**Kick-off: six-axis arc welding robot**

Our dealers fit out small workshops that weld trailers, frames and farm machinery. They need a six-axis welding robot arm that arrives as one unit, with pedestal, wire supply, wire feed and torch, and that their own fitters can set up and service.

We plan 1,500 a year. It sits in the middle of the market: cost matters, but a stopped cell costs the user more.

**Work**
- Reach 2,010 mm to the wrist centre; payload 12 kg.
- Load moments of 22 N m about axes 4 and 5, and 10 N m about axis 6.
- At least 180°/s on the three main axes, 380°/s on the wrist.
- Stations stand all round the pedestal: no dead sector.
- Return to a taught point within 0.1 mm.
- Weld at 350 A, 60% duty, from 15 kg spools (300 mm).
- Parts vary, so the robot must find each seam itself.
- Torch hoses, up to 45 mm across, must not snag on jigs. They wear out; a fitter changes one without dismantling the arm.

**Site**
- Floor plate within 600 mm square; the robot's foot at least 500 mm up.
- At most 450 kg complete, for a small forklift.
- Spatter, fume and dust: IP54.
- Mechanical limits on the main axes must stop the loaded arm at full speed. Every axis must hold when power fails.

**Fits**
- Foot, for existing risers: four M16 on a 335 mm square, and two 12 mm pins, 244 mm apart, in line with the front bolts.
- Tool face: 62 mm pilot, eight M4 and a 4 mm dowel on a 56 mm circle.
- Our present cabinet: 200 V drives (bus up to 390 V), 2 kW on average, one cable with a size 16 B hood. The contacts in it are ours to choose.

# The design

## What the stretched arm asks for

The worst case is the arm held level at full reach. The 22 N m about axis 5 put the load's centre 22 / (12 × 9.81) = 0.19 m beyond that axis. I allow 18 kg for tube, fork and wrist, 36 kg for the elbow with a wire feeder, and 20 kg for the lower arm.

- Shoulder: (12 × 2.05 + 18 × 1.6 + 36 × 0.8 + 20 × 0.4) × 9.81 ≈ 885 N m.
- Elbow: (12 × 1.29 + 18 × 0.84 + 26 × 0.1) × 9.81 ≈ 325 N m. The feeder hangs behind this axis and relieves it.
- Swing inertia: 12 × 2.2² + 18 × 1.75² + 36 × 0.95² + 20 × 0.55² ≈ 152 kg m².

Links of 150, 760, 200 and 1,082 mm give the reach: 150 + 760 + √(1,082² + 200²) = 2,010 mm.

## Where hose, wire and motors go

| Choice | Taken | Rejected, and why |
|---|---|---|
| Torch hose | Through axes 4 and 6, 50 mm clear | Outside: at a 150 mm bend radius its loop stands some 300 mm off the arm and catches on jigs |
| Wrist motors | Crosswise in the fork, with belts | Behind the elbow: two long nested shafts, each with gears at the wrist that add play. The fork's motors cost only 1.6 kg × 0.83 m × 9.81 = 13 N m at the elbow |
| Wire spool | On the turret | On the elbow: 15.7 kg × 0.76 m × 9.81 = 117 N m more, or 1,000 of the shoulder's 1,020 |
| Main harness | Up the swing axis, through a hollow reducer | Round a solid one: a loop for ±180° would lie out in the spatter |
| Lower arm | Aluminium, on one side, no balancer | Iron: about 25 kg more, which adds 100 N m at the shoulder |

## Six drives

| Axis | Drive | Rated / peak, N m | Needed, N m | Speed; motor |
|---|---|---|---|---|
| Swing | 5.4 N m, gears 24:92, cycloidal 36.75:1 | 600 / 1,600 | to accelerate only | 210°/s; 4,930 rpm |
| Shoulder | 8.3 N m, cycloidal 145:1 | 1,020 / 2,850 | 885 | 210°/s; 5,075 rpm |
| Elbow | 5.4 N m, cycloidal 126:1 | 410 / 1,030 | 325 | 220°/s; 4,620 rpm |
| Roll | 0.64 N m, strain wave 50:1, gears 50:70 | 30 / 70 | 22, and about 3 for fork and wrist | 435°/s; 5,075 rpm |
| Bend | 0.48 N m, belt 20:30, strain wave 50:1 | 25 / 56 | 22, and about 1.5 for the wrist | 435°/s; 5,440 rpm |
| Twist | 0.48 N m, belt 20:40, hypoid 20:1 | 12 / 20 | 10 | 700°/s; 4,670 rpm |

The large motors run to 5,500 rpm, the small ones to 6,000. Each has an absolute encoder and a spring-applied brake.

The elbow's peak loads the roll bearings, 183 mm apart, with 1,030 / 0.183 = 5.6 kN; the weaker is rated 15 kN. In the arm tube, taken as 92 mm round with an 80 mm bore, the same moment gives about 32 MPa, a fifth of A356-T6's yield point. Its fatigue limit is only some 60 MPa, so flanges and notches still need a fatigue sum.

A sprung scissor gear takes the play out of the roll gears up to 23 N m. Full load brings 25, so its springs must be made stronger. Shims set the hypoid's.

## A swing stop without a dead sector

Two fixed 24 mm stops that meet at 149 mm radius would block 48 / 149 rad, or 18°. So a dog under the turret drags a lever 12° each way along a track in the base, and meets solid resistance nearly 3° past 180°.

Soft steel sleeves on the lever's ends take the blow. With 12 kg at full reach and speed the swing carries ½ × 152 × 3.67² ≈ 1,020 J in the arm. The motor's rotor and the centre gear, which spin 141 and 37 times as fast, add some 300 J by estimate, and the drive's peak pushes on with 1,600 / 0.12 = 13 kN. A sleeve with a 2 mm wall would fold at 30 kN over 36 mm and absorb only 1,080 J. So the wall is 3.4 mm: by estimate it folds at 65 kN over 33 mm, which absorbs 2,145 J. The blow and the drive bring 1,320 + 13 × 33 ≈ 1,750 J, which leaves a fifth for the estimates and for turret and spool, still to be added.

The dog then takes 65 × 120 / 149 = 52 kN, 42 mm below its seat. That bends its 32 mm shank with 52,000 × 42 / 3,217 ≈ 680 MPa; quenched and tempered, it yields at 750. But a sleeve's first peak exceeds its mean force: that peak must be measured, and dog or sleeve resized to suit. The turret's iron is 34 mm thick on each side of it. A hatch gives access to change the sleeves. Shoulder and elbow stop on polyurethane buffers.

## Cables past a turning wrist

A polyamide liner, 53 mm outside and 50 mm inside, separates the torch hose from the wrist's wires. Those run as four 5 mm strands in the 7 mm gap between liner and roll shaft. They wind side by side as the arm rolls, and have no room to cross there.

The bus reaches 390 V, so every contact in a motor phase is rated 500 V or more. The main harness's loops at the arm's joints run in closed sleeves of silicone on glass, which shed spatter. The welding bundle stays outside up to the feeder, with a slack loop at the pedestal for the swing.

## What each piece is made of at 1,500 a year

| Pieces | Material and process | What it asks of the shape |
|---|---|---|
| Base, turret | Grey iron, sand cast | Draft, cored rooms, 3 mm for the mill. No drive has to lift them |
| Lower arm, elbow housing, tube, fork | A356-T6, cored sand castings | Openings that carry the cores |
| Wrist body | A356-T6, investment cast | A nose bore formed by a slide |
| Gear cover; motor flanges and shields (4,500 of each of these two) | A356, gravity die cast | 2° draft |
| Motor frames | 6063-T6, extruded | Tie holes come with the section |
| Side covers (3,000) | A380, pressure die cast | 2.5 mm wall |
| Motor caps (4,500) | PA6-GF30, moulded | 2.4 mm wall throughout |
| Gears, roll shaft, tool flange, swing dog | 42CrMo4, turned; gears hobbed | Ground seats |
| Other shafts, pivot, cable tube, roll flange | C45, turned | Ground seats |
| Roll retainer; stop sleeves | C45; S235; both turned | |
| Hose liner; junction board | PA6 tube, sawn; FR4 | |
| Stop lever | Cast steel, investment cast | |
| Pedestal, plates, feeder bracket | S235, laser-cut, some bent and welded | Flat blanks |
| Seam finder's bracket and foot | 5052 aluminium, laser-cut, bent, welded | Flat blanks |
| Gear lid; motor adapter and caps in the wrist | 6061 aluminium, milled; turned | |
| Bore guard, deck bush, wire outlet | Acetal, machined | Smooth where cable or wire rubs |
| Spool covers | ABS, vacuum formed | 3° draft |
| Torch adapter | Phenolic laminate, turned | Blind dowel holes keep the insulation |

Reducers, motor kits, bearings, belts, feeder, torch and laser seam finder are bought.

## Building it, and what the fitter touches

The turret comes first, on a stand open from below: swing reducer, base, then motors, lower arm and elbow. The upper arm is built apart and bolted to the roll flange. The main harness follows, then the robot goes on its pedestal and takes the welding gear.

To change a torch hose, the fitter unscrews it at feeder and torch. Its front coupling is 26 mm across, so it draws back through the liner. Matching notches mark every axis's zero.

## Check against the brief

| Target | Verdict |
|---|---|
| Reach 2,010 mm | Met |
| 12 kg; 22, 22 and 10 N m | Axes 4 and 6 met on rated torque: 30 against 25 and 12 against 10 N m. Axis 5 isn't shown: 25 against 23.5 rests on a guessed wrist weight, which the finished parts must confirm |
| 180 and 380°/s | Met by motor speed and ratio: 210 and 435°/s at the slowest. A lift at full reach isn't shown: at 180°/s it takes 885 × 3.14 = 2.8 kW from a 2.1 kW motor, whose short-time torque must be checked with the drive, then tested |
| No dead sector | Met: ±180° |
| 0.1 mm repeatability | To be tested |
| 350 A at 60%, 15 kg spool | Spool met. The torch is rated 350 A, at a duty to be asked of its maker; the 50 mm² hose carries 350 × √0.6 = 270 A, and its heating is to be tested |
| Finding the seam | Seam finder fitted; to be tested |
| 45 mm hose, easy to change | Met in the bare arm: 50 mm clear through axes 4 and 6. The torch fitted here has a 16 mm hose |
| Floor plate, foot height | Met: 520 mm square, 600 mm |
| 450 kg | Met by estimate: robot 261, pedestal 92, welding gear 37, in all 390 kg |
| IP54 | To be tested |
| Mechanical limits | Swing: sleeves met by estimate, 2,145 J against 1,750; dog not shown; to be tested. Shoulder and elbow: missed with 12 kg at full reach and full speed; see below |
| Holding without power | Brakes on all six axes; to be tested |
| Foot, tool face, 16 B hood, 200 V | Met: four M16 on 335 mm, 12 mm pins 244 mm apart; 62 mm pilot, eight M4 and a 4 mm dowel on 56 mm; 16 B hood; 200 V motors |
| 2 kW average | To be tested. A full-speed lift takes 885 × 3.67 = 3.2 kW briefly |
| Mid-market cost | Not costed; quotes are needed before release |

Weak spots, all still open:
- With 12 kg at full reach and speed, the shoulder's and elbow's buffers absorb only part of the blow. The arm, with about 123 and 33 kg m² about these axes, brings ½ × 123 × 3.67² ≈ 830 J to the shoulder's and ½ × 33 × 3.84² ≈ 240 J to the elbow's; rotors and drives add to both. Before release the two must get stops with more stroke, sized for each axis's whole blow. Their force and stroke, the travel that they cost, and what lugs and blocks then bear have to be worked out. The model doesn't have these stops yet. A crash test with the loaded arm at full speed must prove all three axes, the swing's dog, lever, abutments and reducer included.
- The shoulder's peak tilts the swing bearings with 3,250 N m, against 2,450 allowed in steady use, so the controller must ramp it. The ramps are still to be set and proved.
- Twist runs through a belt, three spur gears and the hypoid, with no encoder at the output. Bending also turns it, which the controller must correct. How much play this leaves at the torch's tip is to be calculated.
- The wrist motors clear the liner by 1.4 mm, so the bore cannot grow. Belt adjustment and a swollen liner take part of that; the rest has to be worked out.
- With a torch fitted, the controller holds roll to ±150° and bend to 135° down and 90° up. Whether the dealers' work allows this must be asked.

design.py (build123d, millimetres) builds the pieces and their assembly, and ends with product, the parts list, where each made piece names the folder of its shop programs. Its other words: bodies: what moves as one, the first standing still; joins: how the copies of a body hold; joints: a tree, each at 0 in the pose drawn; couples: gears, screws, belts and cables; followers: pushed along until they touch; cables: drawn only; order: each copy with the way it comes from, and how far; show: about six seconds of the product at work; stands: false if it is held, hung or bolted down; mounted: what a wall, door or bench holds; yearly: how many are made in a year; spec: the ratings, loads, sizes and flows of such a product; drives: what moves each axis; tools: tool points with their payload; harnesses: wires and cables with their ends, holds and runs, cut to length; tolerances: datums, sizes and fits that matter, by piece. Part 1 of 6:

FILE: design.py
"""Six-axis hollow-wrist arc welding robot, 2,010 mm reach and 12 kg payload, on its pedestal with feeder, spool and torch.

The arm points along -x. Base and turret are drawn about the middle of the foot, the lower arm about axis 2, the elbow
housing about axis 3, and tube, fork and wrist about the wrist centre.
"""

import math
from bisect import bisect
from collections import namedtuple
from functools import cache
from itertools import accumulate

from build123d import *


# ---------------------------------------------------------------- kinds of feature

UP, DOWN, LEFT, RIGHT, FRONT, REAR = (0, 0, 1), (0, 0, -1), (0, -1, 0), (0, 1, 0), (-1, 0, 0), (1, 0, 0)
PITCH = {3: 0.5, 4: 0.7, 5: 0.8, 6: 1, 8: 1.25, 10: 1.5, 12: 1.75, 16: 2, 20: 1.5}  # M20 is the connectors' fine thread
CLEARANCE = {3: 3.4, 4: 4.5, 5: 5.5, 6: 6.6, 8: 9, 10: 11, 12: 13.5, 16: 18}
COUNTERBORE = {3: 6, 4: 8, 5: 10, 6: 11, 8: 15, 10: 18, 12: 20, 16: 33}
CAP_HEAD = {3: (5.5, 2.5), 4: (7, 3), 5: (8.5, 4), 6: (10, 5), 8: (13, 6), 10: (16, 8), 12: (18, 10), 16: (24, 14)}  # ISO 4762: head, key
LEAD_IN, SMALL_LEAD_IN = 0.5, 0.3
EDGE_BREAK, SMALL_EDGE_BREAK = 0.5, 0.3  # on the cut edges that a hand meets, where a piece is too large to tumble
PILOT_PLAY, MILLED_PLAY = 0.04, 0.1  # come off a turned or ground spigot, and off a milled one
CLOSE_PLAY = 0.02  # h6 in H7, where a pilot centres a gear, a rotor or an encoder
DOWEL_POSITION = 0.02  # the zone in which each hole of two round dowels lies
STOP_PRESS = 0.04  # interference of the swing stop's dog in the turret
CLAMP_GAP = 0.2  # stays open under a bearing's cap, so that the screws' whole force goes through its spigot into the outer ring
DRAFT = 2
STOCK, DIE_STOCK = 3, 1.5  # left for the mill on a sand casting, and on a finer one

Holes = namedtuple("Holes", "spots out d depth thread thread_depth sink through reamed", defaults=(0, 0, None, True, False))
Seat = namedtuple("Seat", "plane steps cored lead_in", defaults=(0, LEAD_IN))  # steps: (diameter, depth) from the mouth
Facing = namedtuple("Facing", "plane size height corner", defaults=(12, 10))  # size: a diameter, or (length, width)
Turned = namedtuple("Turned", "start outside inside mouth", defaults=((), 0))  # (diameter, up to z) from start on; mouth: radius on which the bore flares there
Gear = namedtuple("Gear", "module teeth start end")
Keyseat = namedtuple("Keyseat", "shaft width length middle depth")
Bearing = namedtuple("Bearing", "bore outside width")
Cycloidal = namedtuple("Cycloidal", "flange flange_t pilot pilot_l body_l carrier length bore pcd screw out_pcd out_screw out_count ratio")
Servo = namedtuple("Servo", "square length pilot pcd shaft_l")
Notch = namedtuple("Notch", "plane length width depth")  # at an axis's zero, a key drops into the notches of both its links
Diamond = namedtuple("Diamond", "d length sunk shank head land")  # a locating pin for H7 holes of d: its p6 shank is pressed in; its head bears on two lands
Buffer = namedtuple("Buffer", "d length screw stud")
Stop = namedtuple("Stop", "buffer y radius half_angle lug block")  # half_angle: of the lug with its buffers; lug, block: radius from, to; y of the tip


def on(x, y, z, way):
    """The plane through a point that looks that way."""
    return Plane((x, y, z), x_dir=RIGHT if way[0] else REAR, z_dir=way)


def points(plane, spots):
    """Spots of a plane, with the way that it looks."""
    return [plane.from_local_coords(tuple(spot)) for spot in spots], plane.z_dir


def polar(radius, angle):
    return radius * math.cos(math.radians(angle)), radius * math.sin(math.radians(angle))


def ring(plane, pcd, count, first=0.0):
    return points(plane, [polar(pcd / 2, first + k * 360 / count) for k in range(count)])


def corners(plane, length, width):
    return points(plane, [(i * length / 2, j * width / 2) for i in (-1, 1) for j in (-1, 1)])


def radial(plane, radius, angle):
    """The plane moved out to that spot, with its x along the radius."""
    middle = plane.from_local_coords(polar(radius, angle))
    return Plane(middle, x_dir=middle - plane.origin, z_dir=plane.z_dir)


def tight(d):
    """A bore that is pressed on what is d across: a bearing's inner ring on its shaft, or a housing on the outer ring."""
    return round(d - (0.008 if d < 20 else 0.014 if d < 45 else 0.02), 3)


def sliding(d):
    """A bored seat in which a bearing's outer ring floats."""
    return round(d + 0.02, 2)


def roomy(d):
    """A milled seat for a bought unit's ground pilot."""
    return round(d + MILLED_PLAY - PILOT_PLAY, 2)


def cleared(pattern, screw, depth, sunk=0.0):
    return Holes(*pattern, CLEARANCE[screw], depth, sink=(COUNTERBORE[screw], sunk) if sunk else None)


def tapped(pattern, screw, depth, through=0.0, sink=None):
    """Threads of that depth: blind, or drilled on through so much metal."""
    drill_d = round(screw - PITCH[screw] + 0.01, 1)
    return Holes(*pattern, drill_d, through or depth + 3 * PITCH[screw], screw, depth, sink, bool(through))


def dowelled(pattern, d, depth, through=False):
    return Holes(*pattern, d, depth, through=through, reamed=True)


def buffer_threads(stop, plane):
    """The threads in both drafted flanks of a stop lug that lies on the plane's x."""
    flanks = [(radial(plane, stop.radius, side * stop.half_angle), side) for side in (-1, 1)]
    return [tapped(([flank.origin - flank.y_dir * side * stop.buffer.length], flank.y_dir * side * polar(1, DRAFT)[0] - flank.z_dir * polar(1, DRAFT)[1]),
                   stop.buffer.screw, stop.buffer.stud + 1) for flank, side in flanks]


# ---------------------------------------------------------------- axes and pose

PEDESTAL_H = 600
SHOULDER_X, SHOULDER_Z = -150, 505
LOWER_ARM = 760
ELBOW_OFFSET = 200
UPPER_ARM = 1082
FLANGE_X = 100
CABLE_BORE = 50  # clear through axes 4 and 6, for torch cables up to 45 across
POSE = {"swing": 0, "shoulder": 17, "elbow": -4, "roll": 0, "bend": -18, "twist": 0}  # from upright and level; + leans back or lifts
# The bare arm's travel. With a torch fitted the controller keeps roll to 150 each way, and bend from 135 down to 90 up.
TRAVEL = {"swing": (-180, 180), "shoulder": (-155, 105), "elbow": (-86, 160), "roll": (-200, 200), "bend": (-150, 150), "twist": (-455, 455)}
OVERRUN = 2  # degrees from the end of the travel to the buffers of shoulder and elbow

# ---------------------------------------------------------------- reducers, bearings and gears

SWING_RV = Cycloidal(250, 22, 199, 16, 50, 170, 57, 64, 228, 10, 133, 12, 9, 36.75)
SHOULDER_RV = Cycloidal(221, 24, 186, 22, 50, 160, 59, 22, 204, 10, 130, 10, 12, 145)
ELBOW_RV = Cycloidal(159, 20, 132, 17, 42, 112, 50, 22, 147, 6, 86, 10, 9, 126)
CASE_SCREWS = 12
O_RING_CORD, O_RING_CORNER, O_RING_GAP = 2, 2.8, 1.6  # squeezed 18% in the chamfer of a case's seat, and 20% between two faces
WAVE_RATIO = 50
WAVE_CASE = Turned(-8, [(80, 0), (66, 16)], [(50.4, 10), (56.4, 14), (50.4, 16)])
WAVE_OUTPUT = Turned(-6, [(50, 10.05), (56, 13.95), (50, 21)], [(48.8, 9)])
WAVE_GENERATOR = Turned(-6, [(48.7, 2)], [(3.4, 2)])
WAVE_PCD, WAVE_SCREWS, WAVE_OUT_PCD, WAVE_OUT_SCREWS = 73, 8, 34, 6
WAVE_OUT_HOLES = cleared(ring(on(0, 0, 9, DOWN), WAVE_OUT_PCD, WAVE_OUT_SCREWS), 5, 12, 4)
MOTOR_FRONT_BEARING, MOTOR_REAR_BEARING = Bearing(25, 47, 12), Bearing(17, 35, 10)
CENTRE_BEARING = Bearing(80, 100, 10)
ROLL_BEARING, ROLL_REAR_BEARING = Bearing(90, 115, 13), Bearing(80, 100, 10)
PIVOT_BEARING, SMALL_BEARING, FLANGE_BEARING = Bearing(40, 52, 7), Bearing(8, 16, 5), Bearing(80, 96, 8)
RACEWAY = 0.6
BEND_BEARING = Bearing(10, 19, 7)  # two rows, so that it alone takes the belt's overhung pull
PINION_BEARING = Bearing(10, 22, 6)  # a preloaded angular contact pair takes the hypoid's 600 N of thrust each way
MOTOR_SEAL, TUBE_SEAL = Bearing(25, 40, 7), Bearing(60, 80, 8)
ROLL_FRONT_SEAL, ROLL_REAR_SEAL = Bearing(95, 110, 6), Bearing(80, 90, 5)
FLANGE_SEAL, WRIST_SEAL = Bearing(80, 90, 5), Bearing(56, 66, 5)
CENTRE_TEETH, SWING_PINION_TEETH = Gear(2, 92, 241, 261), Gear(2, 24, -81, -57)
ROLL_TEETH, ROLL_PINION_TEETH, SCISSOR_TEETH = Gear(1.5, 70, 0, 24), Gear(1.5, 50, 34, 52), Gear(1.5, 50, 52, 58)
WRIST_TEETH = Gear(1, 32, 0.5, 6.5)
BACKLASH = 0.03  # of the module
HYPOID_RATIO, SHIM = 20, 0.2  # shims set the hypoid's backlash and the preload of its pinion's bearings
BELT_PITCH, BELT_W, BELT_BACK, BELT_LAND = 3, 9, 0.8, 0.38  # HTD 3M
MOTOR_PULLEY, BEND_PULLEY, TWIST_PULLEY = 20, 30, 40

# ---------------------------------------------------------------- pedestal

FLOOR_PLATE, TOP_PLATE, PLATE_T = 520, 400, 20
ANCHOR_SQUARE, ANCHOR_D = 450, 22
ANCHOR_HOLES = Holes(*corners(on(0, 0, PLATE_T, UP), ANCHOR_SQUARE, ANCHOR_SQUARE), ANCHOR_D, PLATE_T)
PLATE_WINDOW = 240  # in the floor plate; the top plate is closed, and the harness's loop glides on it
COLUMN, COLUMN_T = 376, 6
COLUMN_H = PEDESTAL_H - 2 * PLATE_T
FOOT_SQUARE = 335
FOOT_DOWELS, SPARE_DOWELS = [(-167.5, -122), (-167.5, 122)], [(122, -167.5), (122, 167.5)]
# The round dowel places the foot, and the diamond pin only turns it: the holes' distance may be 0.16 off each way
FOOT_PIN = Diamond(12, 30, 12, 12.025, 11.94, 2)
TOP_PLATE_THREADS = tapped(corners(on(0, 0, PLATE_T, UP), FOOT_SQUARE, FOOT_SQUARE), 16, PLATE_T, PLATE_T)
TOP_PLATE_DOWELS = Holes(*points(on(0, 0, PLATE_T, UP), FOOT_DOWELS), FOOT_PIN.d, FOOT_PIN.sunk + 1, through=False, reamed=True)
COLUMN_CLIP_THREAD = tapped(points(on(140, COLUMN / 2, 300, RIGHT), [(0, 0)]), 6, COLUMN_T, COLUMN_T)  # the welding bundle's fixed point
EARTH_STUDS, EARTH_STUD = points(on(COLUMN / 2, 0, 430, REAR), [(-72, 0), (72, 0)]), (10, 25)  # for the cell's earth

# ---------------------------------------------------------------- base

FOOT, FOOT_T, FOOT_R = 375, 22, 18
DRUM_D, DRUM_H, BASE_WALL = 372, 158, 13
BOX_W, BOX_H, BOX_END = 288, 140, 260
FRAME_T, FRAME_H = 36, 200
DECK_Z, DECK_BOSS, DECK_BOSS_Z = (84, 98), 204, (80, 109)
WINDOW_W, WINDOW_Z = 244, (13, 126)
BASE_FACES = [Facing(Plane((36, 0, 0), RIGHT, DOWN), (390, 470)), Facing(on(BOX_END, 0, FRAME_H / 2, REAR), (330, 250), 14)]
DECK = on(0, 0, DECK_BOSS_Z[1], UP)
DECK_FACE = Facing(DECK, DECK_BOSS + 4, 6)
DECK_SEAT = Seat(DECK, [(roomy(SWING_RV.carrier), 4), (76, 8), (72, 11), (68, DECK_BOSS_Z[1] - DECK_BOSS_Z[0])], 62)
DECK_BUSH = Turned(72, [(67.8, 98), (71.8, 100.9)], [(50, 100.9)], 8)  # shut in under the cable tube; the harness turns up over its bell mouth
FOOT_HOLES = cleared(corners(on(0, 0, FOOT_T, UP), FOOT_SQUARE, FOOT_SQUARE), 16, FOOT_T, 2)
FOOT_DOWEL_HOLES = Holes(points(on(0, 0, 0, UP), FOOT_DOWELS + SPARE_DOWELS)[0], Vector(DOWN), FOOT_PIN.d, FOOT_T, reamed=True)
DECK_HOLES = cleared(ring(on(0, 0, DECK_BOSS_Z[0], DOWN), SWING_RV.out_pcd, SWING_RV.out_count), 12, 25, 2)
BASE_CLIP_THREAD = tapped(points(on(86, -18, DECK_BOSS_Z[0], DOWN), [(0, 0)]), 6, 12, sink=(15, 1))
BOND_SCREW, BOND_FACE = 5, 24  # an earth lead's ring lies on a bare spot face
BASE_BOND = tapped(points(on(58, -72, DECK_BOSS_Z[0], DOWN), [(0, 0)]), BOND_SCREW, 11, sink=(BOND_FACE, 0.5))
DRAIN_AT, DRAIN_D = polar(50, 60), 8  # the swing's grease leaves under the reducer, by a tube to the connector plate
DRAIN_THREAD = tapped(points(on(*DRAIN_AT, DECK_BOSS_Z[0], DOWN), [(0, 0)]), 8, 10, 25, (15, 1))
DRAIN_SEAT = Seat(on(*DRAIN_AT, DECK_BOSS_Z[1] - DECK_SEAT.steps[0][1], UP), [(16, O_RING_GAP)], 0, 0)
DRAIN_ELBOW_MOUTH, GREASE_OUTLET = on(22, 0, 20, REAR), Turned(-20, [(12, 6), (10, 18)], [(4, 14)])
# The turret's dog drags a lever round the swing axis, until a sleeve on its end meets an abutment, 3 degrees past 180 each way.
# The soft steel sleeve bears the drive's peak torque, and folds at about 65 kN: its 33 mm take 2,145 J. It is changed through a hatch
SWING_STOP = Plane((0, 0, 100), RIGHT, UP)  # on the track's floor
TRACK_R, TRACK_PLAY, TRACK_CORNER, TRACK_LEDGE = (DECK_BOSS / 2, 166), 0.4, 8.1, 10
LEVER_SWING, LEVER_T, LEVER_FOOT, LEVER_NOSE, LEVER_TIP = 12, 27, 10, 24, 162
SLEEVE_R, SLEEVE_ANGLE, SLEEVE_Z, SLEEVE_L, SLEEVE_FLOOR = 120, 32, 15, 60, 8  # its middle touches that radius at that angle
STOP_POST = (8, 20)
STOP_SLEEVE = Turned(-SLEEVE_L, [(24, 0)], [(17.2, -SLEEVE_FLOOR), (STOP_POST[0], 0)])
SLEEVE_THREAD = tapped(points(Plane.XY, [(0, 0)]), STOP_POST[0], SLEEVE_FLOOR, SLEEVE_FLOOR)
LEVER_ENDS = [Plane(Rot(Z=side * SLEEVE_ANGLE) * on(SLEEVE_R, -side * SLEEVE_L / 2, SLEEVE_Z, (0, side, 0)).location) for side in (-1, 1)]
POST_THREADS = [tapped(points(face, [(0, 0)]), STOP_POST[0], 14) for face in LEVER_ENDS]
DOG_RELIEF, DOG_RELIEF_R = [(136, LEVER_NOSE / 2), (180, LEVER_NOSE / 2), (180, 76), (120, 76)], 10
ABUTMENT, ABUTMENT_ANGLE = (106, 135, 30), SLEEVE_ANGLE + LEVER_SWING  # radius from, to; half angle of the radii that its flanks stand back from
LEVER_WASHER, LEVER_SCREW_R = (6.4, 18, 1.6), 172  # the washer lies over the lever's foot
HATCH_W, HATCH_SILL, HATCH_PAD = 110, LEVER_FOOT + TRACK_PLAY + STOCK, (150, 187)  # pad: width, and its face's distance from the axis at the ground
LEVER_THREAD = tapped(points(SWING_STOP.offset(HATCH_SILL), [(LEVER_SCREW_R, 0)]), 6, 18, sink=(20, STOCK))
DRUM_DRAFT = 1.5
HATCH = Plane((0, HATCH_PAD[1], -STOCK), FRONT, (0, *polar(1, DRUM_DRAFT)))  # its y runs up the pad's face
STOP_COVER, STOP_COVER_T, STOP_COVER_SCREWS = (-71, 71, 101, 161), 3, [(x, z) for x in (-64, 64) for z in (109, 152)]
STOP_COVER_THREADS = tapped(points(HATCH, STOP_COVER_SCREWS), 5, 11)
SWING_MARK_ANGLE, SWING_MARK_LUG = -36, (-38, 3, -12, 12)
BASE_NOTCH = Notch(radial(on(0, 0, DRUM_H, UP), 212, SWING_MARK_ANGLE), 22, 6, 5)
PANEL = on(BOX_END, 0, 0, REAR)
PANEL_W, PANEL_Z, PANEL_T = 280, (3, 198), 4
PANEL_SCREWS = [(y, z) for y in (-131, 131) for z in (20, 100, 180)]
PANEL_THREADS = tapped(points(PANEL, PANEL_SCREWS), 5, 11)
SOCKET_AT, SOCKET_CUTOUT, SOCKET_SCREWS = (-20, 68), (36, 82), (32, 103)  # size 16 B bulkhead housing
SOCKET_BODY, HOOD_BODY, HOOD_GLAND = (43, 90, 28), (43, 90, 74), (42, 32)
USER_SOCKET_AT, GREASE_OUTLET_AT = (88, 52), (88, 96)
EARTH_AT, EARTH_BAR, EARTH_SCREWS = (-80, 113), (76, 10, 8), 66
BOARD_AT, BOARD, BOARD_SCREWS, BOARD_LIFT = (-82, 62), (56, 76, 1.6), (48, 68), 8
BATTERY_AT, BATTERY, BATTERY_SCREWS = (38, 68), (34, 56, 18), 66
SOCKET_THREADS = tapped(corners(on(*SOCKET_AT, PANEL_T, UP), *SOCKET_SCREWS), 4, PANEL_T, PANEL_T)
BOARD_THREADS = tapped(corners(on(*BOARD_AT, PANEL_T, UP), *BOARD_SCREWS), 3, PANEL_T, PANEL_T)
BATTERY_THREADS = tapped(ring(on(*BATTERY_AT, PANEL_T, UP), BATTERY_SCREWS, 2, 90), 3, PANEL_T, PANEL_T)
USER_SOCKET_THREAD = tapped(points(on(0, 0, PANEL_T, UP), [USER_SOCKET_AT]), 20, PANEL_T, PANEL_T)
EARTH_THREADS = tapped(ring(on(*EARTH_AT, PANEL_T, UP), EARTH_SCREWS, 2), 4, PANEL_T, PANEL_T)
GREASE_OUTLET_THREAD = tapped(points(on(0, 0, PANEL_T, UP), [GREASE_OUTLET_AT]), 12, PANEL_T, PANEL_T)
SOCKET_INSERT, MODULE_PITCH = 14, 14.7
HOOD_OUTLINE, HOOD_LEVER = [(-45, 0), (45, 0), (45, 38), (14, 76), (-45, 76)], [(22, 2), (40, 2), (64, 36), (56, 47), (46, 38)]
HOOD_OUTLET = on(0, -45, 50, LEFT)
USER_SOCKET = (18, 18)  # behind and before the panel's face
POWER_NOSE, SIGNAL_NOSE = 17, 23  # the wrist harness's sockets take standard M17 power and M23 signal plugs
USER_PLUG = Turned(8, [(30, 44), (26, 76), (30, 92), (18, 104)], [(20, USER_SOCKET[1])])
USER_CAP = Turned(8, [(25, 21)], [(20, USER_SOCKET[1])])
BACK_SHELL_L, BACK_SHELLS = 34, {"Back shell": 4.5, "Power back shell": 5, "Signal back shell": 9}  # the cable that each closes round
CABLE_TUBE = Turned(101, [(76 - PILOT_PLAY, 105 - O_RING_GAP), (70, 104.8), (60, 300)], [(52, 300)])  # its O-ring also clamps it

# ---------------------------------------------------------------- turret

TURRET_Z, TURRET_PAD_Z = 162, 320
TURRET_PROFILE = [(0, 140), (215, 140), (215, 180), (200, 186), (198, 198), (184, 204), (180, 270), (163, 290), (0, 290)]  # radius, height
TURRET_DRAFT = [(0, 156), (220, 160.2), (220, 276), (0, 284), (-220, 276), (-220, 160.2)]  # y, z: roof and underside fall away from the parting
TURRET_HOLLOW = [(134, 140), (134, 194), (109, 204), (108, 268), (166, 264), (171, 140)]
GEAR_CHAMBER = [(0, 150), (97, 150), (97, 266), (33, 266), (33, 335), (0, 335)]
TURRET_PAD = (-62, 112, -178, 100)  # x from, to; y from, to
UPRIGHT_ROWS = [(205, -165, -40, -85, 60, 3, 0), (265, -222, -42, -122, 66, 3.5, 0), (330, -256, -44, -116, 54, 4, 0),
                (400, -274, -44, -90, 42, 4, 0), (470, -280, -30, -58, 38, 4, 0), (530, -268, -36, -38, 36, 4, 0)]  # z, x from, to, y from, to
SHOULDER_BARREL, SHOULDER_BARREL_Y = 284, (-48, 50)
BARREL_LUG, BARREL_LUG_W = (SHOULDER_X - 14, SHOULDER_X + 14, 636, 656), 44  # on top of the barrel: x from, to, z from, to
MOTOR_RECESS = 172
SHOULDER_WALL = 22
SHOULDER_CAVITY = [(0, 3), (49, 3), (49, -SHOULDER_WALL), (122, -SHOULDER_WALL), (122, -46), (89, -54), (89, -83), (0, -83)]  # from the motor's face
UPRIGHT_ROOM = [(294, -222, -62, -106, 46, 3.5, 0), (330, -242, -60, -102, 40, 4, 0), (425, -262, -58, -66, 28, 4, 0)]
UPRIGHT_WINDOW = (-205, -95, 302, 352)
SWING_CENTRES = CENTRE_TEETH.module * (CENTRE_TEETH.teeth + SWING_PINION_TEETH.teeth) / 2
SWING_MOTOR_ANGLE = -68
SWING_MOTOR = on(*polar(SWING_CENTRES, SWING_MOTOR_ANGLE), TURRET_PAD_Z, UP)
SHOULDER_MOTOR = on(SHOULDER_X, -30, SHOULDER_Z, LEFT)
SWING_CASE = on(0, 0, TURRET_Z, DOWN)
SHOULDER_CASE = on(SHOULDER_X, SHOULDER_BARREL_Y[1], SHOULDER_Z, RIGHT)
MOTOR_PILOT, MOTOR_PCD = 110, 145  # the 130 mm servo flange
SPOOL_FACE, SPOOL_BOSSES, SPOOL_BOSS_D = on(0, -205, 0, LEFT), [(-90, 385), (-90, 300), (3, 300)], 40
CLIP_Y = 200
TURRET_CLIP_BOSSES, CLIP_BOSS_D = [(-75, 250), (-25, 250)], 36
# A lug on the lower arm carries two buffers, which meet a block on the turret. Both bear five times the reducer's rated torque
SHOULDER_STOP = Stop(Buffer(25, 20, 8, 12), 80, 126.5, 24, (114, 146, 65), (115, 138, 94))
SWING_DOG, DOG_WEB = Turned(-55, [(32 + STOP_PRESS, 33), (24, 49)]), (100, 66)  # opposite the stop lever; web: width, height
DOG_SEAT = Seat(radial(SWING_CASE, 149, 90), [(round(SWING_DOG.outside[0][0]), -SWING_DOG.start)])
TURRET_NOTCHES = [BASE_NOTCH._replace(plane=radial(SWING_CASE, 212, -SWING_MARK_ANGLE)), Notch(radial(SHOULDER_CASE.offset(STOCK), 138, -90), 26, 6, 4)]
TURRET_FACES = [Facing(SWING_CASE, 440, 10), Facing(SWING_MOTOR, 168), Facing(Plane((69, 82, TURRET_PAD_Z), FRONT, UP), (204, 50), corner=24.9),
                Facing(SHOULDER_CASE, 225, 8), Facing(SHOULDER_MOTOR, MOTOR_RECESS - 2, 6), *(Facing(on(x, SPOOL_FACE.origin.Y, z, LEFT), 40, 6) for x, z in SPOOL_BOSSES),
                *(Facing(on(x, CLIP_Y, z, RIGHT), 40, 6) for x, z in TURRET_CLIP_BOSSES)]
CHAMBER_ROOF = on(0, 0, 266, DOWN)
TURRET_SEATS = [Seat(SWING_CASE, [(SWING_RV.pilot, SWING_RV.pilot_l + 1)], 194, O_RING_CORNER),
                Seat(CHAMBER_ROOF, [(CENTRE_BEARING.outside, 10), (92, 12), (TUBE_SEAL.outside, 20)], 66),  # H7: the outer ring slides in
                Seat(SWING_MOTOR, [(MOTOR_PILOT, 6), (58, 55)], 50),
                Seat(SHOULDER_CASE, [(SHOULDER_RV.pilot, SHOULDER_RV.pilot_l + 1)], 174, O_RING_CORNER),
                Seat(SHOULDER_MOTOR, [(MOTOR_PILOT, SHOULDER_WALL)], 96)]
SWING_CASE_THREADS = tapped(ring(SWING_CASE, SWING_RV.pcd, CASE_SCREWS), 10, 21)
SHOULDER_CASE_THREADS = tapped(ring(SHOULDER_CASE, SHOULDER_RV.pcd, CASE_SCREWS), 10, 19)
TURRET_MOTOR_THREADS = [tapped(ring(face, MOTOR_PCD, 4, 45), 8, 14) for face in (SWING_MOTOR, SHOULDER_MOTOR)]
SPOOL_BOSS_THREADS = tapped(points(SPOOL_FACE, SPOOL_BOSSES), 10, 22)
TURRET_CLIP_THREADS = tapped(([Vector(x, CLIP_Y, z) for x, z in TURRET_CLIP_BOSSES], Vector(RIGHT)), 6, 14)
GUIDE_THREADS = tapped(points(on(0, 86, TURRET_PAD_Z, UP), [(-10, 0), (80, 0)]), 6, 14)
TURRET_TOP = on(0, 0, TURRET_PAD_Z + 9, UP)
TURRET_PORTS = [tapped(points(TURRET_TOP, [(78, -8)]), 8, 14, 63, (15, 4)),
                tapped(points(SHOULDER_MOTOR, [(-74, 0)]), 8, 10, SHOULDER_WALL)]  # grease goes in on the motor's side of each reducer
TURRET_BOND = tapped(points(TURRET_TOP, [(72, 28)]), BOND_SCREW, 12, sink=(BOND_FACE, 1.5))
HARNESS_SEAL = Turned(-24, [(71.5, 0), (76, 4)], [(20.5, 4)])  # squeezed in the cored bore, it shuts the way down into the base
SHIPPING_THREADS = [tapped(points(on(0, 0, 285, UP), [polar(150, a) for a in (-20, 55, 125)]), 10, 21, 21),
                    tapped(points(on(0, -121, 0, LEFT), [(-185, 327), (-150, 314), (-150, 340), (-122, 327)]), 10, 26, 26)]  # for the shipping bracket
FRONT_PAD, FRONT_PAD_W = (-246, -190, 262, 290), 30
FRONT_CLIP_THREAD = tapped(([Vector(FRONT_PAD[0], 0, 276) + polar(FRONT_PAD_W / 2, DRAFT - 90)], Vector(*polar(1, 180 + DRAFT))), 6, 10)
ROOF = Plane((120, 110, 280), x_dir=REAR, z_dir=(0, *polar(1, 90 - DRAFT)))  # a clip here keeps the harness under the arm's sweep
ROOF_CLIP_THREAD = tapped(points(ROOF, [(0, 0)]), 6, 10)
GUIDE_Y, GUIDE_T, GUIDE_FOOT = 63, 4, 34
GUIDE_OUTLINE = [(-20, 0), (96, 0), (96, 24), (58, 100), (-27, 100), (-27, 40), (-20, 12)]
GUIDE_HOLES = cleared(([spot - Vector(0, GUIDE_Y, TURRET_PAD_Z - GUIDE_T) for spot in GUIDE_THREADS.spots], Vector(UP)), 6, GUIDE_T)
GUIDE_CLIP, GUIDE_TIES, GUIDE_TIE_D = (-18, 84), [(23, 24 + 18 * k) for k in range(3)], 7
CLIP_PLATE_T = 6
TURRET_CLIP_PLATE = [(-125, 290), (-88, 236), (-10, 236), (6, 335), (-125, 335)]
TURRET_CLIPS = [(-8, 322), (-100, 300)]  # harness, welding bundle
TURRET_PLATE_THREADS = tapped(points(on(0, 0, CLIP_PLATE_T, UP), TURRET_CLIPS), 6, CLIP_PLATE_T, CLIP_PLATE_T)
GUIDE_CLIP_THREAD = tapped(points(Plane.XZ, [GUIDE_CLIP]), 6, GUIDE_T, GUIDE_T)
CENTRE_GEAR = Turned(241, [(188, 261), (86, 266), (80, 276)], [(120, 243), (64, 276)])
CENTRE_PCD = 104
CENTRE_GEAR_THREADS = tapped(ring(on(0, 0, 243, DOWN), CENTRE_PCD, 6), 6, 18, 18)
SWING_SUN = Turned(158, [(78, 231), (120, 243)], [(64, 243)])
SUN_HOLES = cleared(ring(on(0, 0, 231, DOWN), CENTRE_PCD, 6), 6, 12)

# ---------------------------------------------------------------- large motor

MOTOR_SQUARE, MOTOR_CORNERS, MOTOR_FLANGE_T = 130, 164, 14
MOTOR_OCTAGON, MOTOR_OCTAGON_R, STATOR_D = 128, 12, 115
STATOR_SHRINK = 0.16  # the frame is shrunk on the stack at 180 C, and is earthed through it; at 100 C it still grips by 0.055, which holds 300 N m
FRAME_END, SHIELD_END, SPIGOT_L = 88, 98, 3
TIE_PCD, FRAME_HOLE = 125, 4.8  # ISO 273 coarse, since the frame's holes are extruded
LEAD_NOTCH, LEAD_BLOCK = (16, 18), (12, 72, 84)
STACK_END, LONG_STACK, SHORT_STACK = 76, 50, 32
ROTOR_D, AIR_GAP, END_WINDING = 68, 0.6, 6.5
MOTOR_SHAFT = Turned(-42, [(21.98, -6), (25, 17), (30, 20), (31.96, STACK_END), (36, 80), (21, 85), (17, 96), (15, 126), (9 - CLOSE_PLAY, 139)])
DRIVE_KEY, BRAKE_KEY = Keyseat(22, 6, 25, -24, 3.5), Keyseat(15, 5, 16, 108, 3)  # DIN 6885 A
SHAFT_END, SHAFT_TAIL = MOTOR_SHAFT.start, MOTOR_SHAFT.outside[-1][1]
SHAFT_END_THREAD = tapped(points(on(0, 0, SHAFT_END, DOWN), [(0, 0)]), 8, 19)
SHAFT_TAIL_THREAD = tapped(points(on(0, 0, SHAFT_TAIL, UP), [(0, 0)]), 4, 9)
BRAKE_PILOT, BRAKE_PILOT_END, ENCODER_PILOT = 60, 100, 34  # shield centres brake, and brake centres encoder
BRAKE = Turned(SHIELD_END, [(102, 128)], [(BRAKE_PILOT, 100.5), (34, 103), (78, 109.2), (ENCODER_PILOT, 128)])
BRAKE_DISC = Turned(101, [(30, 103.1), (76, 109.1), (30, 117)], [(15, 117)])
ENCODER = Turned(126, [(ENCODER_PILOT - CLOSE_PLAY, 128), (56, 146)], [(20.2, 134), (38, 138), (20.2, 143), (COUNTERBORE[4], 146)])
ENCODER_DISC = Turned(128.5, [(20, 135), (36, 137), (20, 142)], [(9, SHAFT_TAIL), (CLEARANCE[4], 142)])  # slips on, and a centre screw clamps it
BRAKE_PCD, ENCODER_PCD = 90, 47
BRAKE_HOLES = cleared(ring(on(0, 0, 128, UP), BRAKE_PCD, 3, 60), 5, 30, 5.5)
ENCODER_HOLES = cleared(ring(on(0, 0, 146, UP), ENCODER_PCD, 2, 90), 3, 18, 3.5)
ENCODER_THREADS = tapped(ring(on(0, 0, BRAKE.outside[0][1], UP), ENCODER_PCD, 2, 90), 3, 7)
POWER_SOCKET, BRAKE_SOCKET, ENCODER_SOCKET = on(80, 0, 100, UP), on(43, 0, 138, UP), on(14, 0, 156, UP)
CAP_PROFILE, CAP_WALL = [(55.5, SHIELD_END), (54.5, 132), (34, 132), (33, 150), (0, 150)], 2.4
CAP_CORNER = CAP_WALL / 2  # the inner radius of each bend in its wall
MOTOR_FLANGE_SPIGOTS = Turned(-5, [(MOTOR_PILOT - CLOSE_PLAY, 7), (STATOR_D - CLOSE_PLAY, MOTOR_FLANGE_T + SPIGOT_L)])
MOTOR_SHIELD_SPIGOT = Turned(FRAME_END - SPIGOT_L, [(STATOR_D - CLOSE_PLAY, SHIELD_END), (BRAKE_PILOT - CLOSE_PLAY, BRAKE_PILOT_END)])
FLANGE_SEAT = Seat(on(0, 0, MOTOR_FLANGE_T + SPIGOT_L, UP), [(tight(MOTOR_FRONT_BEARING.outside), 12), (MOTOR_SEAL.outside, 22)])
FRAME_SEATS = [Seat(on(0, 0, z, way), [(STATOR_D, FRAME_END - MOTOR_FLANGE_T)], STATOR_D - 3) for z, way in ((MOTOR_FLANGE_T, DOWN), (FRAME_END, UP))]
FLANGE_HOLES = cleared(ring(on(0, 0, MOTOR_FLANGE_T, UP), MOTOR_PCD, 4, 45), 8, MOTOR_FLANGE_T)
TIE_THREADS = tapped(ring(on(0, 0, MOTOR_FLANGE_T, UP), TIE_PCD, 4, 22.5), 4, MOTOR_FLANGE_T, MOTOR_FLANGE_T)
SHIELD = on(0, 0, SHIELD_END, UP)
WAVE_WASHER, WAVE_WASHER_HIGH = (29, 34.6, 0.4), 1.7  # 3.8 high when free: it presses the floating rear bearing with 60 N
SHIELD_SEAT = Seat(on(0, 0, FRAME_END - SPIGOT_L, DOWN), [(sliding(MOTOR_REAR_BEARING.outside), MOTOR_REAR_BEARING.width + WAVE_WASHER_HIGH), (28, 15)])
TIE_HOLES = cleared(ring(SHIELD, TIE_PCD, 4, 22.5), 4, 10, 4.5)
CAP_THREADS = tapped(ring(SHIELD, TIE_PCD, 4, 67.5), 4, 10, 10)
BRAKE_THREADS = tapped(ring(SHIELD, BRAKE_PCD, 3, 60), 5, 13, 13)
# The end screw draws a gear's solid floor on to the shaft's end face, with 24 kN; the hub stays clear of the shoulder.
HUB_MOUTH = -7
HUB_BORE = [(CLEARANCE[8], SHAFT_END), (DRIVE_KEY.shaft, HUB_MOUTH)]
SWING_PINION = Turned(SWING_PINION_TEETH.start, [(52, SWING_PINION_TEETH.end), (38, HUB_MOUTH)], HUB_BORE)
KEYWAY_RELIEF = Holes(*points(on(19, 0, SHAFT_END + 4.5, REAR), [(0, 0)]), 8, 9)  # the keyway runs out into it
INPUT_GEAR = Turned(-82, [(20, -47), (36, HUB_MOUTH)], HUB_BORE)

# ---------------------------------------------------------------- lower arm

ARM_PARTING = 165
ARM_ROWS = [(*row, 5, ARM_PARTING) for row in [
    (-112, -112, 112, 114, 193), (5, -112, 112, 114, 195), (70, -98, 104, 113, 197), (160, -62, 86, 111, 200), (270, -40, 78, 110, 200),
    (470, -40, 78, 110, 200), (555, -42, 76, 134, 200), (650, -54, 74, 135, 200), (720, -81, 84, 135, 198), (755, -86, 86, 135, 197),
    (846, -86, 86, 135, 195)]]  # z, x from, to, y from, to
ARM_ROOM = [(*row, 4, ARM_PARTING) for row in [
    (100, -70, 84, 123, 188), (160, -50, 74, 121, 190), (270, -30, 68, 120, 190), (470, -30, 68, 120, 190), (555, -32, 66, 144, 190),
    (650, -42, 64, 145, 190), (688, -50, 66, 145, 189)]]
HUB_R, HEAD_R = 112, 86
ARM_WINDOWS, ARM_WINDOW_D = [(19, 290), (19, 442), (19, 585)], 54
HUB = on(0, SHOULDER_CASE.origin.Y + SHOULDER_RV.length - 4, 0, LEFT)
ELBOW_CASE = on(0, 78, 0, RIGHT)
HEAD = on(0, ELBOW_CASE.origin.Y + ELBOW_RV.length - 4, LOWER_ARM, LEFT)
HUB_FLOOR, HEAD_FLOOR = on(0, 133, 0, RIGHT), on(0, 150, LOWER_ARM, RIGHT)
HUB_BOSS, HUB_RECESS, HEAD_BOSS, HEAD_RECESS = 190, 164, 140, 120
ELBOW_STOP = Stop(Buffer(20, 15, 6, 10), 97, 93, 25, (83, 108, 84), (83, 102, 108))
STOP_LUGS = [(SHOULDER_STOP, Plane((0, SHOULDER_STOP.y, 0), UP, RIGHT)), (ELBOW_STOP, Plane((0, ELBOW_STOP.y, LOWER_ARM), DOWN, RIGHT))]
LUG_ROOT_Y = 150
BUFFER_THREADS = [buffer_threads(*lug) for lug in STOP_LUGS]
ARM_NOTCHES = [Notch(radial(-plane.offset(stop.lug[2] - stop.y), stop.lug[1] - 6, 0), 26, 6, 4) for stop, plane in STOP_LUGS]
LUG_RIBS = [(80, 146, 56), (652, 710, 44)]  # from, to, width; they tie the arm's two walls together under each lug
ARM_CLIP_Y, ARM_CLIP_Z, ARM_CLIP_X = 203, (235, 535), (-4, 44)
ARM_FACES = [Facing(HUB, 200, 6), Facing(HEAD, 150, 6), *(Facing(on(20, ARM_CLIP_Y, z, RIGHT), (90, 40), 6) for z in ARM_CLIP_Z)]
CARRIER_O_RING = (40, 4 + O_RING_GAP)  # recess for the ring round a carrier's bore
ARM_SEATS = [Seat(HUB, [(roomy(SHOULDER_RV.carrier), 4), CARRIER_O_RING]), Seat(HEAD, [(roomy(ELBOW_RV.carrier), 4), CARRIER_O_RING])]
ARM_WASHER, ARM_SPOT_FACE = (10.5, 22, 3), (24, 2)  # hardened; a screw's 45 kN are 160 MPa on the casting
HUB_HOLES = cleared(ring(HUB_FLOOR, SHOULDER_RV.out_pcd, SHOULDER_RV.out_count), 10, 24)._replace(sink=ARM_SPOT_FACE)
HEAD_HOLES = cleared(ring(HEAD_FLOOR, ELBOW_RV.out_pcd, ELBOW_RV.out_count), 10, 22)._replace(sink=ARM_SPOT_FACE)
ARM_PORTS = [tapped(points(floor, [(0, 0)]), 8, 10, 23) for floor in (HUB_FLOOR, HEAD_FLOOR)]  # grease comes out behind each carrier
ARM_BOND = tapped(points(on(22, 200, 195, RIGHT), [(0, 0)]), BOND_SCREW, 11, 11, (BOND_FACE, 0.5))
ARM_INNER_THREADS = tapped(points(on(19, 110, 370, LEFT), [(-24, 0), (24, 0)]), 6, 13, 13)
INNER_BOSS_D, INNER_BOSS_THREADS = 20, tapped(points(on(0, 125, 630, LEFT), [(-18, 0), (18, 0)]), 6, 11)  # two bosses under the elbow's stop
EDGE_PAD, EDGE_PAD_Y = (-46, 84, 378, 402), (122, 190)  # stands out of the arm's front and back: x from, to, z from, to; y from, to
ARM_USER_THREADS = tapped(([Vector(x + u, 201, z) for x, z in ARM_WINDOWS for u in (-15, 15)], Vector(RIGHT)), 8, 14, 14)  # for the user's dress pack
ARM_CLIP_THREADS = tapped(([Vector(x, ARM_CLIP_Y, z) for x in ARM_CLIP_X for z in ARM_CLIP_Z], Vector(RIGHT)), 6, 10)

# ---------------------------------------------------------------- elbow housing and roll drive

ELBOW_BARREL, ELBOW_LIP = 212, 16
ELBOW_MOTOR = on(0, 18, 0, LEFT)
NECK, NECK_W = [(-285, 165), (-80, -62), (52, 84), (-100, 120), (-150, 120), (-150, 165)], 40  # half width
NECK_POCKET, NECK_WEB = [(-218, 112), (-120, 4), (-68, 106)], 12
ROLL_FRONT, GEAR_FACE = on(-322, 0, ELBOW_OFFSET, FRONT), on(-135, 0, ELBOW_OFFSET, REAR)
ROLL_HOUSING = [(0, -6), (68, -3), (68, 18), (64, 26), (66, 102), (70, 110), (70, 152), (0, 152)]  # radius, distance behind the front
ROLL_ROOM = [(0, -20), (50, -20), (50, 36), (54, 48), (56, 142), (56, 207), (0, 207)]
ROLL_CENTRES = ROLL_TEETH.module * (ROLL_TEETH.teeth + ROLL_PINION_TEETH.teeth) / 2
GEAR_CASE_R, GEAR_CASE_L, PINION_ROOM = (73, 58), 52, (88, 42)
FEEDER_PAD, FEEDER_PAD_SIZE = on(110, 30, -15, REAR), (76, 110)
BACK_LUGS, BACK_LUG_TOP = (-310, -225, -160), ELBOW_OFFSET + 96  # on the roll housing's back, for the user's gear
BACK_LUG_THREADS = tapped(points(on(0, 0, BACK_LUG_TOP, UP), [(x, 0) for x in BACK_LUGS]), 8, 14)
PORT_BOSSES = [(-290, -70, 26), (-160, -78, 34)]  # x, y of the face, diameter: at each end of the roll's chamber
ELBOW_FACES = [Facing(ELBOW_CASE, 162, 6), Facing(ELBOW_MOTOR, MOTOR_RECESS - 2, 6), Facing(ROLL_FRONT, 150, 8),
               Facing(on(GEAR_FACE.origin.X, 38, ELBOW_OFFSET, REAR), (240, 152)), Facing(FEEDER_PAD, (110, 130), 8),
               Facing(on(-160, 150, ELBOW_OFFSET, RIGHT), (44, 70), 6), Facing(on(-138, -NECK_WEB / 2 + 1, 74, LEFT), 30, 4)]
RETAINER_SPIGOT = 2
ELBOW_SEATS = [Seat(ELBOW_CASE, [(ELBOW_RV.pilot, ELBOW_RV.pilot_l + 1)], 100, O_RING_CORNER), Seat(ELBOW_MOTOR, [(MOTOR_PILOT, 42)], 100),
               Seat(ROLL_FRONT, [(ROLL_BEARING.outside, RETAINER_SPIGOT + ROLL_BEARING.width), (107, 23)], 100)]
ROLL_OUTER_PCD, ROLL_INNER_PCD, ROLL_SCREWS, ROLL_BORE = 124, 79, 12, 68
COVER_SCREWS = [*(polar(65, a) for a in (80, 130, 180, 230, 280)), *((ROLL_CENTRES + polar(51, a)[0], polar(51, a)[1]) for a in (-100, -40, 40, 100))]
COVER_DOWELS = [polar(65, 155), polar(65, -52)]
COVER_PIN = Diamond(5, 16, 8, 5.016, 4.98, 1)  # beside a round dowel: the holes' distance may be about 0.05 off each way
ELBOW_CASE_THREADS = tapped(ring(ELBOW_CASE, ELBOW_RV.pcd, CASE_SCREWS), 6, 17)
ELBOW_MOTOR_THREADS = tapped(ring(ELBOW_MOTOR, MOTOR_PCD, 4, 45), 8, 14)
ELBOW_NOTCH = Notch(radial(ELBOW_CASE.offset(STOCK), 102, 90), 26, 6, 4)
ROLL_BEARING_THREADS = tapped(ring(ROLL_FRONT, ROLL_OUTER_PCD, ROLL_SCREWS, 15), 4, 14)
COVER_THREADS = tapped(points(GEAR_FACE, COVER_SCREWS), 5, 13)
COVER_DOWEL_SEATS = Holes(*points(GEAR_FACE, COVER_DOWELS), COVER_PIN.d, 10, through=False, reamed=True)
FEEDER_PAD_THREADS = tapped(points(FEEDER_PAD, [(0, -18), (0, 35)]), 10, 17)
ELBOW_CLIP_THREADS = tapped(points(on(-160, 150, ELBOW_OFFSET, RIGHT), [(0, -13), (0, 13)]), 6, 11)
USER_THREAD = tapped(points(ELBOW_FACES[-1].plane, [(0, 0)]), 20, NECK_WEB - 1, NECK_WEB - 1)
ELBOW_PORTS = [tapped(points(on(0, 42, -ELBOW_BARREL / 2, DOWN), [(0, 0)]), 8, 14, 58),  # the elbow's grease inlet
               *(tapped(points(on(x, y, ELBOW_OFFSET, LEFT), [(0, 0)]), 8, 13, 23) for x, y, _ in PORT_BOSSES)]
SOCKET_BACK_FACE = Facing(-ELBOW_FACES[-1].plane.offset(2 - NECK_WEB), 30, 4)

ELBOW_CLIP_PLATE = [(-176, 76), (-68, 76), (-68, 104), (-138, 104), (-148, 228), (-242, 228), (-242, 180)]
SOCKET_TAB, SOCKET_TAB_AT = (70, 38), (-203, 190)  # welded on the clip plate, for the wrist harness's two sockets
SOCKET_TAB_THREADS = tapped(ring(on(0, 20, CLIP_PLATE_T, UP), 34, 2), 20, CLIP_PLATE_T, CLIP_PLATE_T)
ELBOW_CLIPS = [(-122, 90), (-80, 90)]  # harness, welding bundle
ELBOW_PLATE_THREADS = tapped(points(on(0, 0, CLIP_PLATE_T, UP), ELBOW_CLIPS), 6, CLIP_PLATE_T, CLIP_PLATE_T)
# The retainer clamps the bearing's outer ring, and carries the seal.
ROLL_RETAINER = Turned(-RETAINER_SPIGOT, [(ROLL_BEARING.outside - MILLED_PLAY, CLAMP_GAP), (136, 8)], [(107, 2), (ROLL_FRONT_SEAL.outside, 8)])
RETAINER_FACE = on(0, 0, ROLL_RETAINER.outside[-1][1], UP)
ROLL_OUTER_HOLES = cleared(ring(RETAINER_FACE, ROLL_OUTER_PCD, ROLL_SCREWS, 15), 4, 8, 4.5)
RETAINER_NOTCH = Notch(radial(RETAINER_FACE, 69, -90), 10, 4, 3)
# Flange and shaft clamp the bearing's inner ring between them. Both are drawn from its rear face
ROOT_SPIGOT, ROOT_PCD, ROOT_SCREWS = 100, 122, 8
ROLL_FLANGE = Turned(-34.5, [(136, -24.5), (ROLL_FRONT_SEAL.bore, -ROLL_BEARING.width), (ROLL_BEARING.bore - PILOT_PLAY, -9)], [(ROOT_SPIGOT, -29), (ROLL_BORE, -9)])
ROLL_FLANGE_FACE, ROLL_FLANGE_FLOOR = on(0, 0, ROLL_FLANGE.start, DOWN), on(0, 0, ROLL_FLANGE.inside[0][1], DOWN)
ROLL_FLANGE_HOLES = cleared(ring(ROLL_FLANGE_FLOOR, ROLL_INNER_PCD, ROLL_SCREWS), 5, 20)
ROLL_FLANGE_THREADS = tapped(ring(ROLL_FLANGE_FACE, ROOT_PCD, ROOT_SCREWS, 22.5), 6, 10, 10)
ROLL_FLANGE_DOWELS = [dowelled(ring(ROLL_FLANGE_FLOOR, ROLL_INNER_PCD, 1, 15), 4, 20, True), dowelled(ring(ROLL_FLANGE_FACE, ROOT_PCD, 1), 5, 10, True)]
ROLL_FLANGE_NOTCH = RETAINER_NOTCH._replace(plane=radial(on(0, 0, ROLL_FLANGE.outside[0][1], UP), 69, 90))
ROLL_SHAFT = Turned(-8.8, [(ROLL_BEARING.bore, 0), (98, 6), (83, 136), (ROLL_REAR_BEARING.bore, 189)], [(ROLL_BORE, 189)])
BORE_LINING = (ROLL_BORE - 1, ROLL_BORE, ROLL_SHAFT.inside[0][1] - ROLL_FLANGE_FLOOR.origin.Z)  # keeps the wrist harness off the steel
ROLL_SHAFT_THREADS = tapped(ring(on(0, 0, ROLL_SHAFT.start, DOWN), ROLL_INNER_PCD, ROLL_SCREWS), 5, 11)
ROLL_SHAFT_DOWEL = dowelled(ring(on(0, 0, ROLL_SHAFT.start, DOWN), ROLL_INNER_PCD, 1, 15), 4, 6)
ROLL_KEY = Keyseat(ROLL_REAR_BEARING.bore, 8, 20, 154, 3)
ROLL_GEAR = Turned(0, [(108, 24), (96, 35), (86, 36)], [(ROLL_REAR_BEARING.bore - 0.05, 36)])  # shrunk on: friction alone holds 400 N m
ROLL_PINION = Turned(19, [(58, 34), (78, 52), (38 - PILOT_PLAY, 58.1)], [(50 + PILOT_PLAY, 21), (20, 58.1)])
# Four springs turn the scissor gear against the pinion, so that the two press on opposite flanks with 23 N m at the axis
SCISSOR_GEAR = Turned(SCISSOR_TEETH.start, [(78, SCISSOR_TEETH.end)], [(38, SCISSOR_TEETH.end)])
SPRING_D, SPRING_WIRE, SPRING_TURNS, SPRING_FITTED, SPRING_FREE = 8, 1.6, 9, 20, 23.5
SPRING_R, SPRING_COUNT, SPRING_POCKET = 26, 4, (22, 10, 4.1)  # the pockets lie 2 apart, so each end of a spring presses on one gear
SPRING_POCKETS = {way: [Facing(Plane(Rot(Z=k * 360 / SPRING_COUNT) * on(way[2] * (SPRING_POCKET[0] - SPRING_FITTED) / 2, SPRING_R,
                                                                        SCISSOR_TEETH.start - way[2] * SPRING_POCKET[2], way).location),
                               SPRING_POCKET[:2], SPRING_POCKET[2], 2.1) for k in range(SPRING_COUNT)] for way in (UP, DOWN)}
# A drift in one pair of holes winds the gears into line, and a 5 x 70 fitting pin in the other holds them so. The pin runs ahead through
# a port in the gear case as the cover goes on, and is drawn out there when the teeth are in mesh
FITTING_PIN, FITTING_PCD, FITTING_ANGLE = 5, 54, -45
SCISSOR_PIN_HOLES, PINION_PIN_HOLES = (dowelled(points(on(0, 0, z, UP), [polar(FITTING_PCD / 2, FITTING_ANGLE + a) for a in (0, 180)]), FITTING_PIN, depth, through)
                                       for z, depth, through in ((SCISSOR_TEETH.end, 6, True), (SCISSOR_TEETH.start, 10, False)))
PINION_TURN = 180 / ROLL_PINION_TEETH.teeth  # with the roll at zero
PIN_PORT_WALL = 6.3
PIN_PORT = tapped(ring(on(GEAR_FACE.origin.X - PINION_ROOM[1] - PIN_PORT_WALL, ROLL_CENTRES, ELBOW_OFFSET, FRONT), FITTING_PCD, 1, FITTING_ANGLE + PINION_TURN),
                  8, PIN_PORT_WALL, PIN_PORT_WALL)
SCISSOR_THREADS = tapped(ring(on(0, 0, ROLL_PINION.outside[-1][1], UP), 29, 3), 4, 9)
ROLL_PINION_THREADS = tapped(ring(on(0, 0, 21, DOWN), WAVE_OUT_PCD, WAVE_OUT_SCREWS), 5, 10)
GEAR_COVER_T, GEAR_COVER_BOSS = 22, (88, 38)
ROLL_REDUCER = on(GEAR_FACE.origin.X + GEAR_COVER_T, ROLL_CENTRES, ELBOW_OFFSET, FRONT)
GEAR_COVER_SEATS = [Seat(on(0, 0, 0, DOWN), [(ROLL_REAR_BEARING.outside, 10.5), (ROLL_REAR_SEAL.outside, 16), (82, 18), (ROLL_BORE, 38)], 61),
                    Seat(on(ROLL_CENTRES, 0, 0, DOWN), [(sliding(WAVE_CASE.outside[1][0]), GEAR_COVER_T)], 60)]
GEAR_COVER_FACES = [Facing(on(38, 0, 0, DOWN), (240, 160), 4), Facing(on(0, 0, GEAR_COVER_BOSS[1], UP), 100, 4), Facing(on(ROLL_CENTRES, 0, GEAR_COVER_T, UP), 88, 4)]
GEAR_COVER_HOLES = cleared(points(on(0, 0, GEAR_COVER_T, UP), COVER_SCREWS), 5, GEAR_COVER_T, 3)
GEAR_COVER_DOWELS = Holes(points(Plane.XY, COVER_DOWELS)[0], Vector(DOWN), COVER_PIN.d, 10, through=False, reamed=True)
ROLL_REDUCER_THREADS = tapped(ring(on(ROLL_CENTRES, 0, GEAR_COVER_T, UP), WAVE_PCD, WAVE_SCREWS, 22.5), 3, 8)
GUARD_PCD = 78
GUARD_THREADS = tapped(ring(on(0, 0, GEAR_COVER_BOSS[1], UP), GUARD_PCD, 4, 45), 3, 8)
BRANCH_CLIP_THREADS = tapped(points(on(0, 0, GEAR_COVER_T, UP), [(38, 50), (38, -50)]), 6, 13, sink=(15, 3))
# The liner runs through the whole upper arm: the torch cable lies inside it, and the wrist's harness outside, in four thin strands
LINER_WALL, LINER_L, LINER_AHEAD, LINER_MOUTH = 1.5, 773, 142, 64
LINER_D = CABLE_BORE + round(2 * LINER_WALL)
STRAND_D, STRAND_HOLE, STRAND_RADII, STRAND_STEP, GROMMET_L = 5, 8, (31, 30, 33.5), 25, 13  # radii: in the guard, along the liner, in the fork
GUARD_STRAND_SPOTS, STRAND_SPOTS, FORK_STRAND_SPOTS = ([polar(radius, (k - 1.5) * STRAND_STEP - 90) for k in range(4)] for radius in STRAND_RADII)
# The guard's sleeve centres the liner's rear end and hides its rim. It leaves 10 of end play, as polyamide grows with moisture and heat.
# Each strand is slipped through a slit into its grommet's hole
GUARD_SLEEVE_L = 18
BORE_GUARD = Turned(-GROMMET_L - 1, [(88, 0), (ROLL_BORE - 0.2, 3), (LINER_D + 3.6, GUARD_SLEEVE_L)], [(CABLE_BORE, 2), (LINER_D + 0.6, GUARD_SLEEVE_L)], 1.5)
GUARD_FACE = on(0, 0, BORE_GUARD.start, DOWN)
BORE_GUARD_HOLES = cleared(ring(GUARD_FACE, GUARD_PCD, 4, 45), 3, -BORE_GUARD.start, 9.5)
GUARD_STRAND_HOLES = Holes(*points(GUARD_FACE, GUARD_STRAND_SPOTS), STRAND_HOLE, GROMMET_L, through=False)
GUARD_SLITS = [Notch(radial(Plane(hole, REAR, DOWN), 12, -90), 24 + STRAND_D, STRAND_D + 1, BORE_GUARD.outside[1][1] - BORE_GUARD.start + 0.5)
               for hole in GUARD_STRAND_HOLES.spots]
MOTOR_ADAPTER = Turned(-18, [(84, -8), (50.4 - PILOT_PLAY, -6.5)], [(50, -14.5), (30, -6.5)])
ADAPTER_HOLES = cleared(ring(on(0, 0, -18, DOWN), WAVE_PCD, WAVE_SCREWS, 22.5), 3, 10, 4)
ROLL_SERVO, WRIST_SERVO = Servo(60, 108, 50, 70, 18), Servo(40, 106, 30, 46, 13.5)
SERVO_SOCKETS = {ROLL_SERVO: [(on(0, -38, -45, LEFT), 20), (on(0, -38, -90, LEFT), 16)],  # power with brake, encoder: mouth and width
                 WRIST_SERVO: [(on(x, 0, -109, DOWN), 15) for x in (-9, 9)]}
ADAPTER_THREADS = tapped(ring(on(0, 0, -18, DOWN), ROLL_SERVO.pcd, 4, 45), 4, 10, 10)

# ---------------------------------------------------------------- upper arm

FORK_END = on(352, 0, 0, REAR)
ROLL_SEAT = on(UPPER_ARM + ROLL_FRONT.origin.X + RETAINER_SPIGOT + ROLL_BEARING.width, 0, 0, REAR)
TUBE_ROOT = ROLL_SEAT.offset(ROLL_FLANGE.start)
TUBE_ROWS = [(360, -49, 49, -48, 48, 2.4, 0), (400, -48, 48, -46, 46, 3, 0), (560, -49, 49, -46, 46, 3, 0), (680, -51, 51, -48, 48, 2.6, 0),
             (732, -52, 52, -51, 51, 2.1, 0)]  # x, z from, to, y from, to
TUBE_FLANGE, TUBE_FLANGE_T, TUBE_COLLAR = 134, 14, 136
TUBE_RIB, TUBE_RIB_W = (354, 738, 42, 57), 18  # along its back: x from, to, z from, to
TUBE_BORE = 80
TUBE_SPIGOT, TUBE_PCD, TUBE_SCREWS = 92, 119, 6
TUBE_NECK = 108
ROOT_BORE = Seat(TUBE_ROOT.offset(SPIGOT_L), [(90, 7)], TUBE_BORE)
TUBE_ENDS = [ring_cut for face, spigot in ((FORK_END, TUBE_SPIGOT), (-TUBE_ROOT, ROOT_SPIGOT))
             for ring_cut in ((face, 0, -12, -SPIGOT_L), (face, spigot - MILLED_PLAY, -SPIGOT_L, 0), (face, TUBE_NECK, TUBE_FLANGE_T, TUBE_FLANGE_T + 5))]  # rings cut away
TUBE_HOLES = cleared(ring(FORK_END.offset(TUBE_FLANGE_T), TUBE_PCD, TUBE_SCREWS), 6, TUBE_FLANGE_T)
TUBE_ROOT_HOLES = cleared(ring((-TUBE_ROOT).offset(TUBE_FLANGE_T), ROOT_PCD, ROOT_SCREWS, 22.5), 6, TUBE_FLANGE_T)
ROOT_WASHER = (6.4, 12, 1.6)
FORK_DOWEL = dowelled(ring(FORK_END, TUBE_PCD, 1, -90), 5, 9)
TUBE_DOWELS = [FORK_DOWEL._replace(out=Vector(FRONT)), dowelled(ring(TUBE_ROOT, ROOT_PCD, 1), 5, 9)]
SLOPE = 9  # of the side covers, from the wrist up to the motors
COVER_TIP, COVER_L, COVER_END, COVER_CORNER = 54, 348, 41, 22
COVER_H, COVER_WALL, COVER_EDGE = 16, 2.5, 7
FORK_HALF, FORK_FLOOR, FORK_RIM, FORK_GAP = 72, 69, 5, 61
SIDE_SCREWS = [(-48, 0), *((u, s * v) for u, v in ((20, 47), (130, 42.5), (232, 38.5), (312, 35.5)) for s in (-1, 1))]
SCREW_BOSS, COVER_SEAT = 11, 7
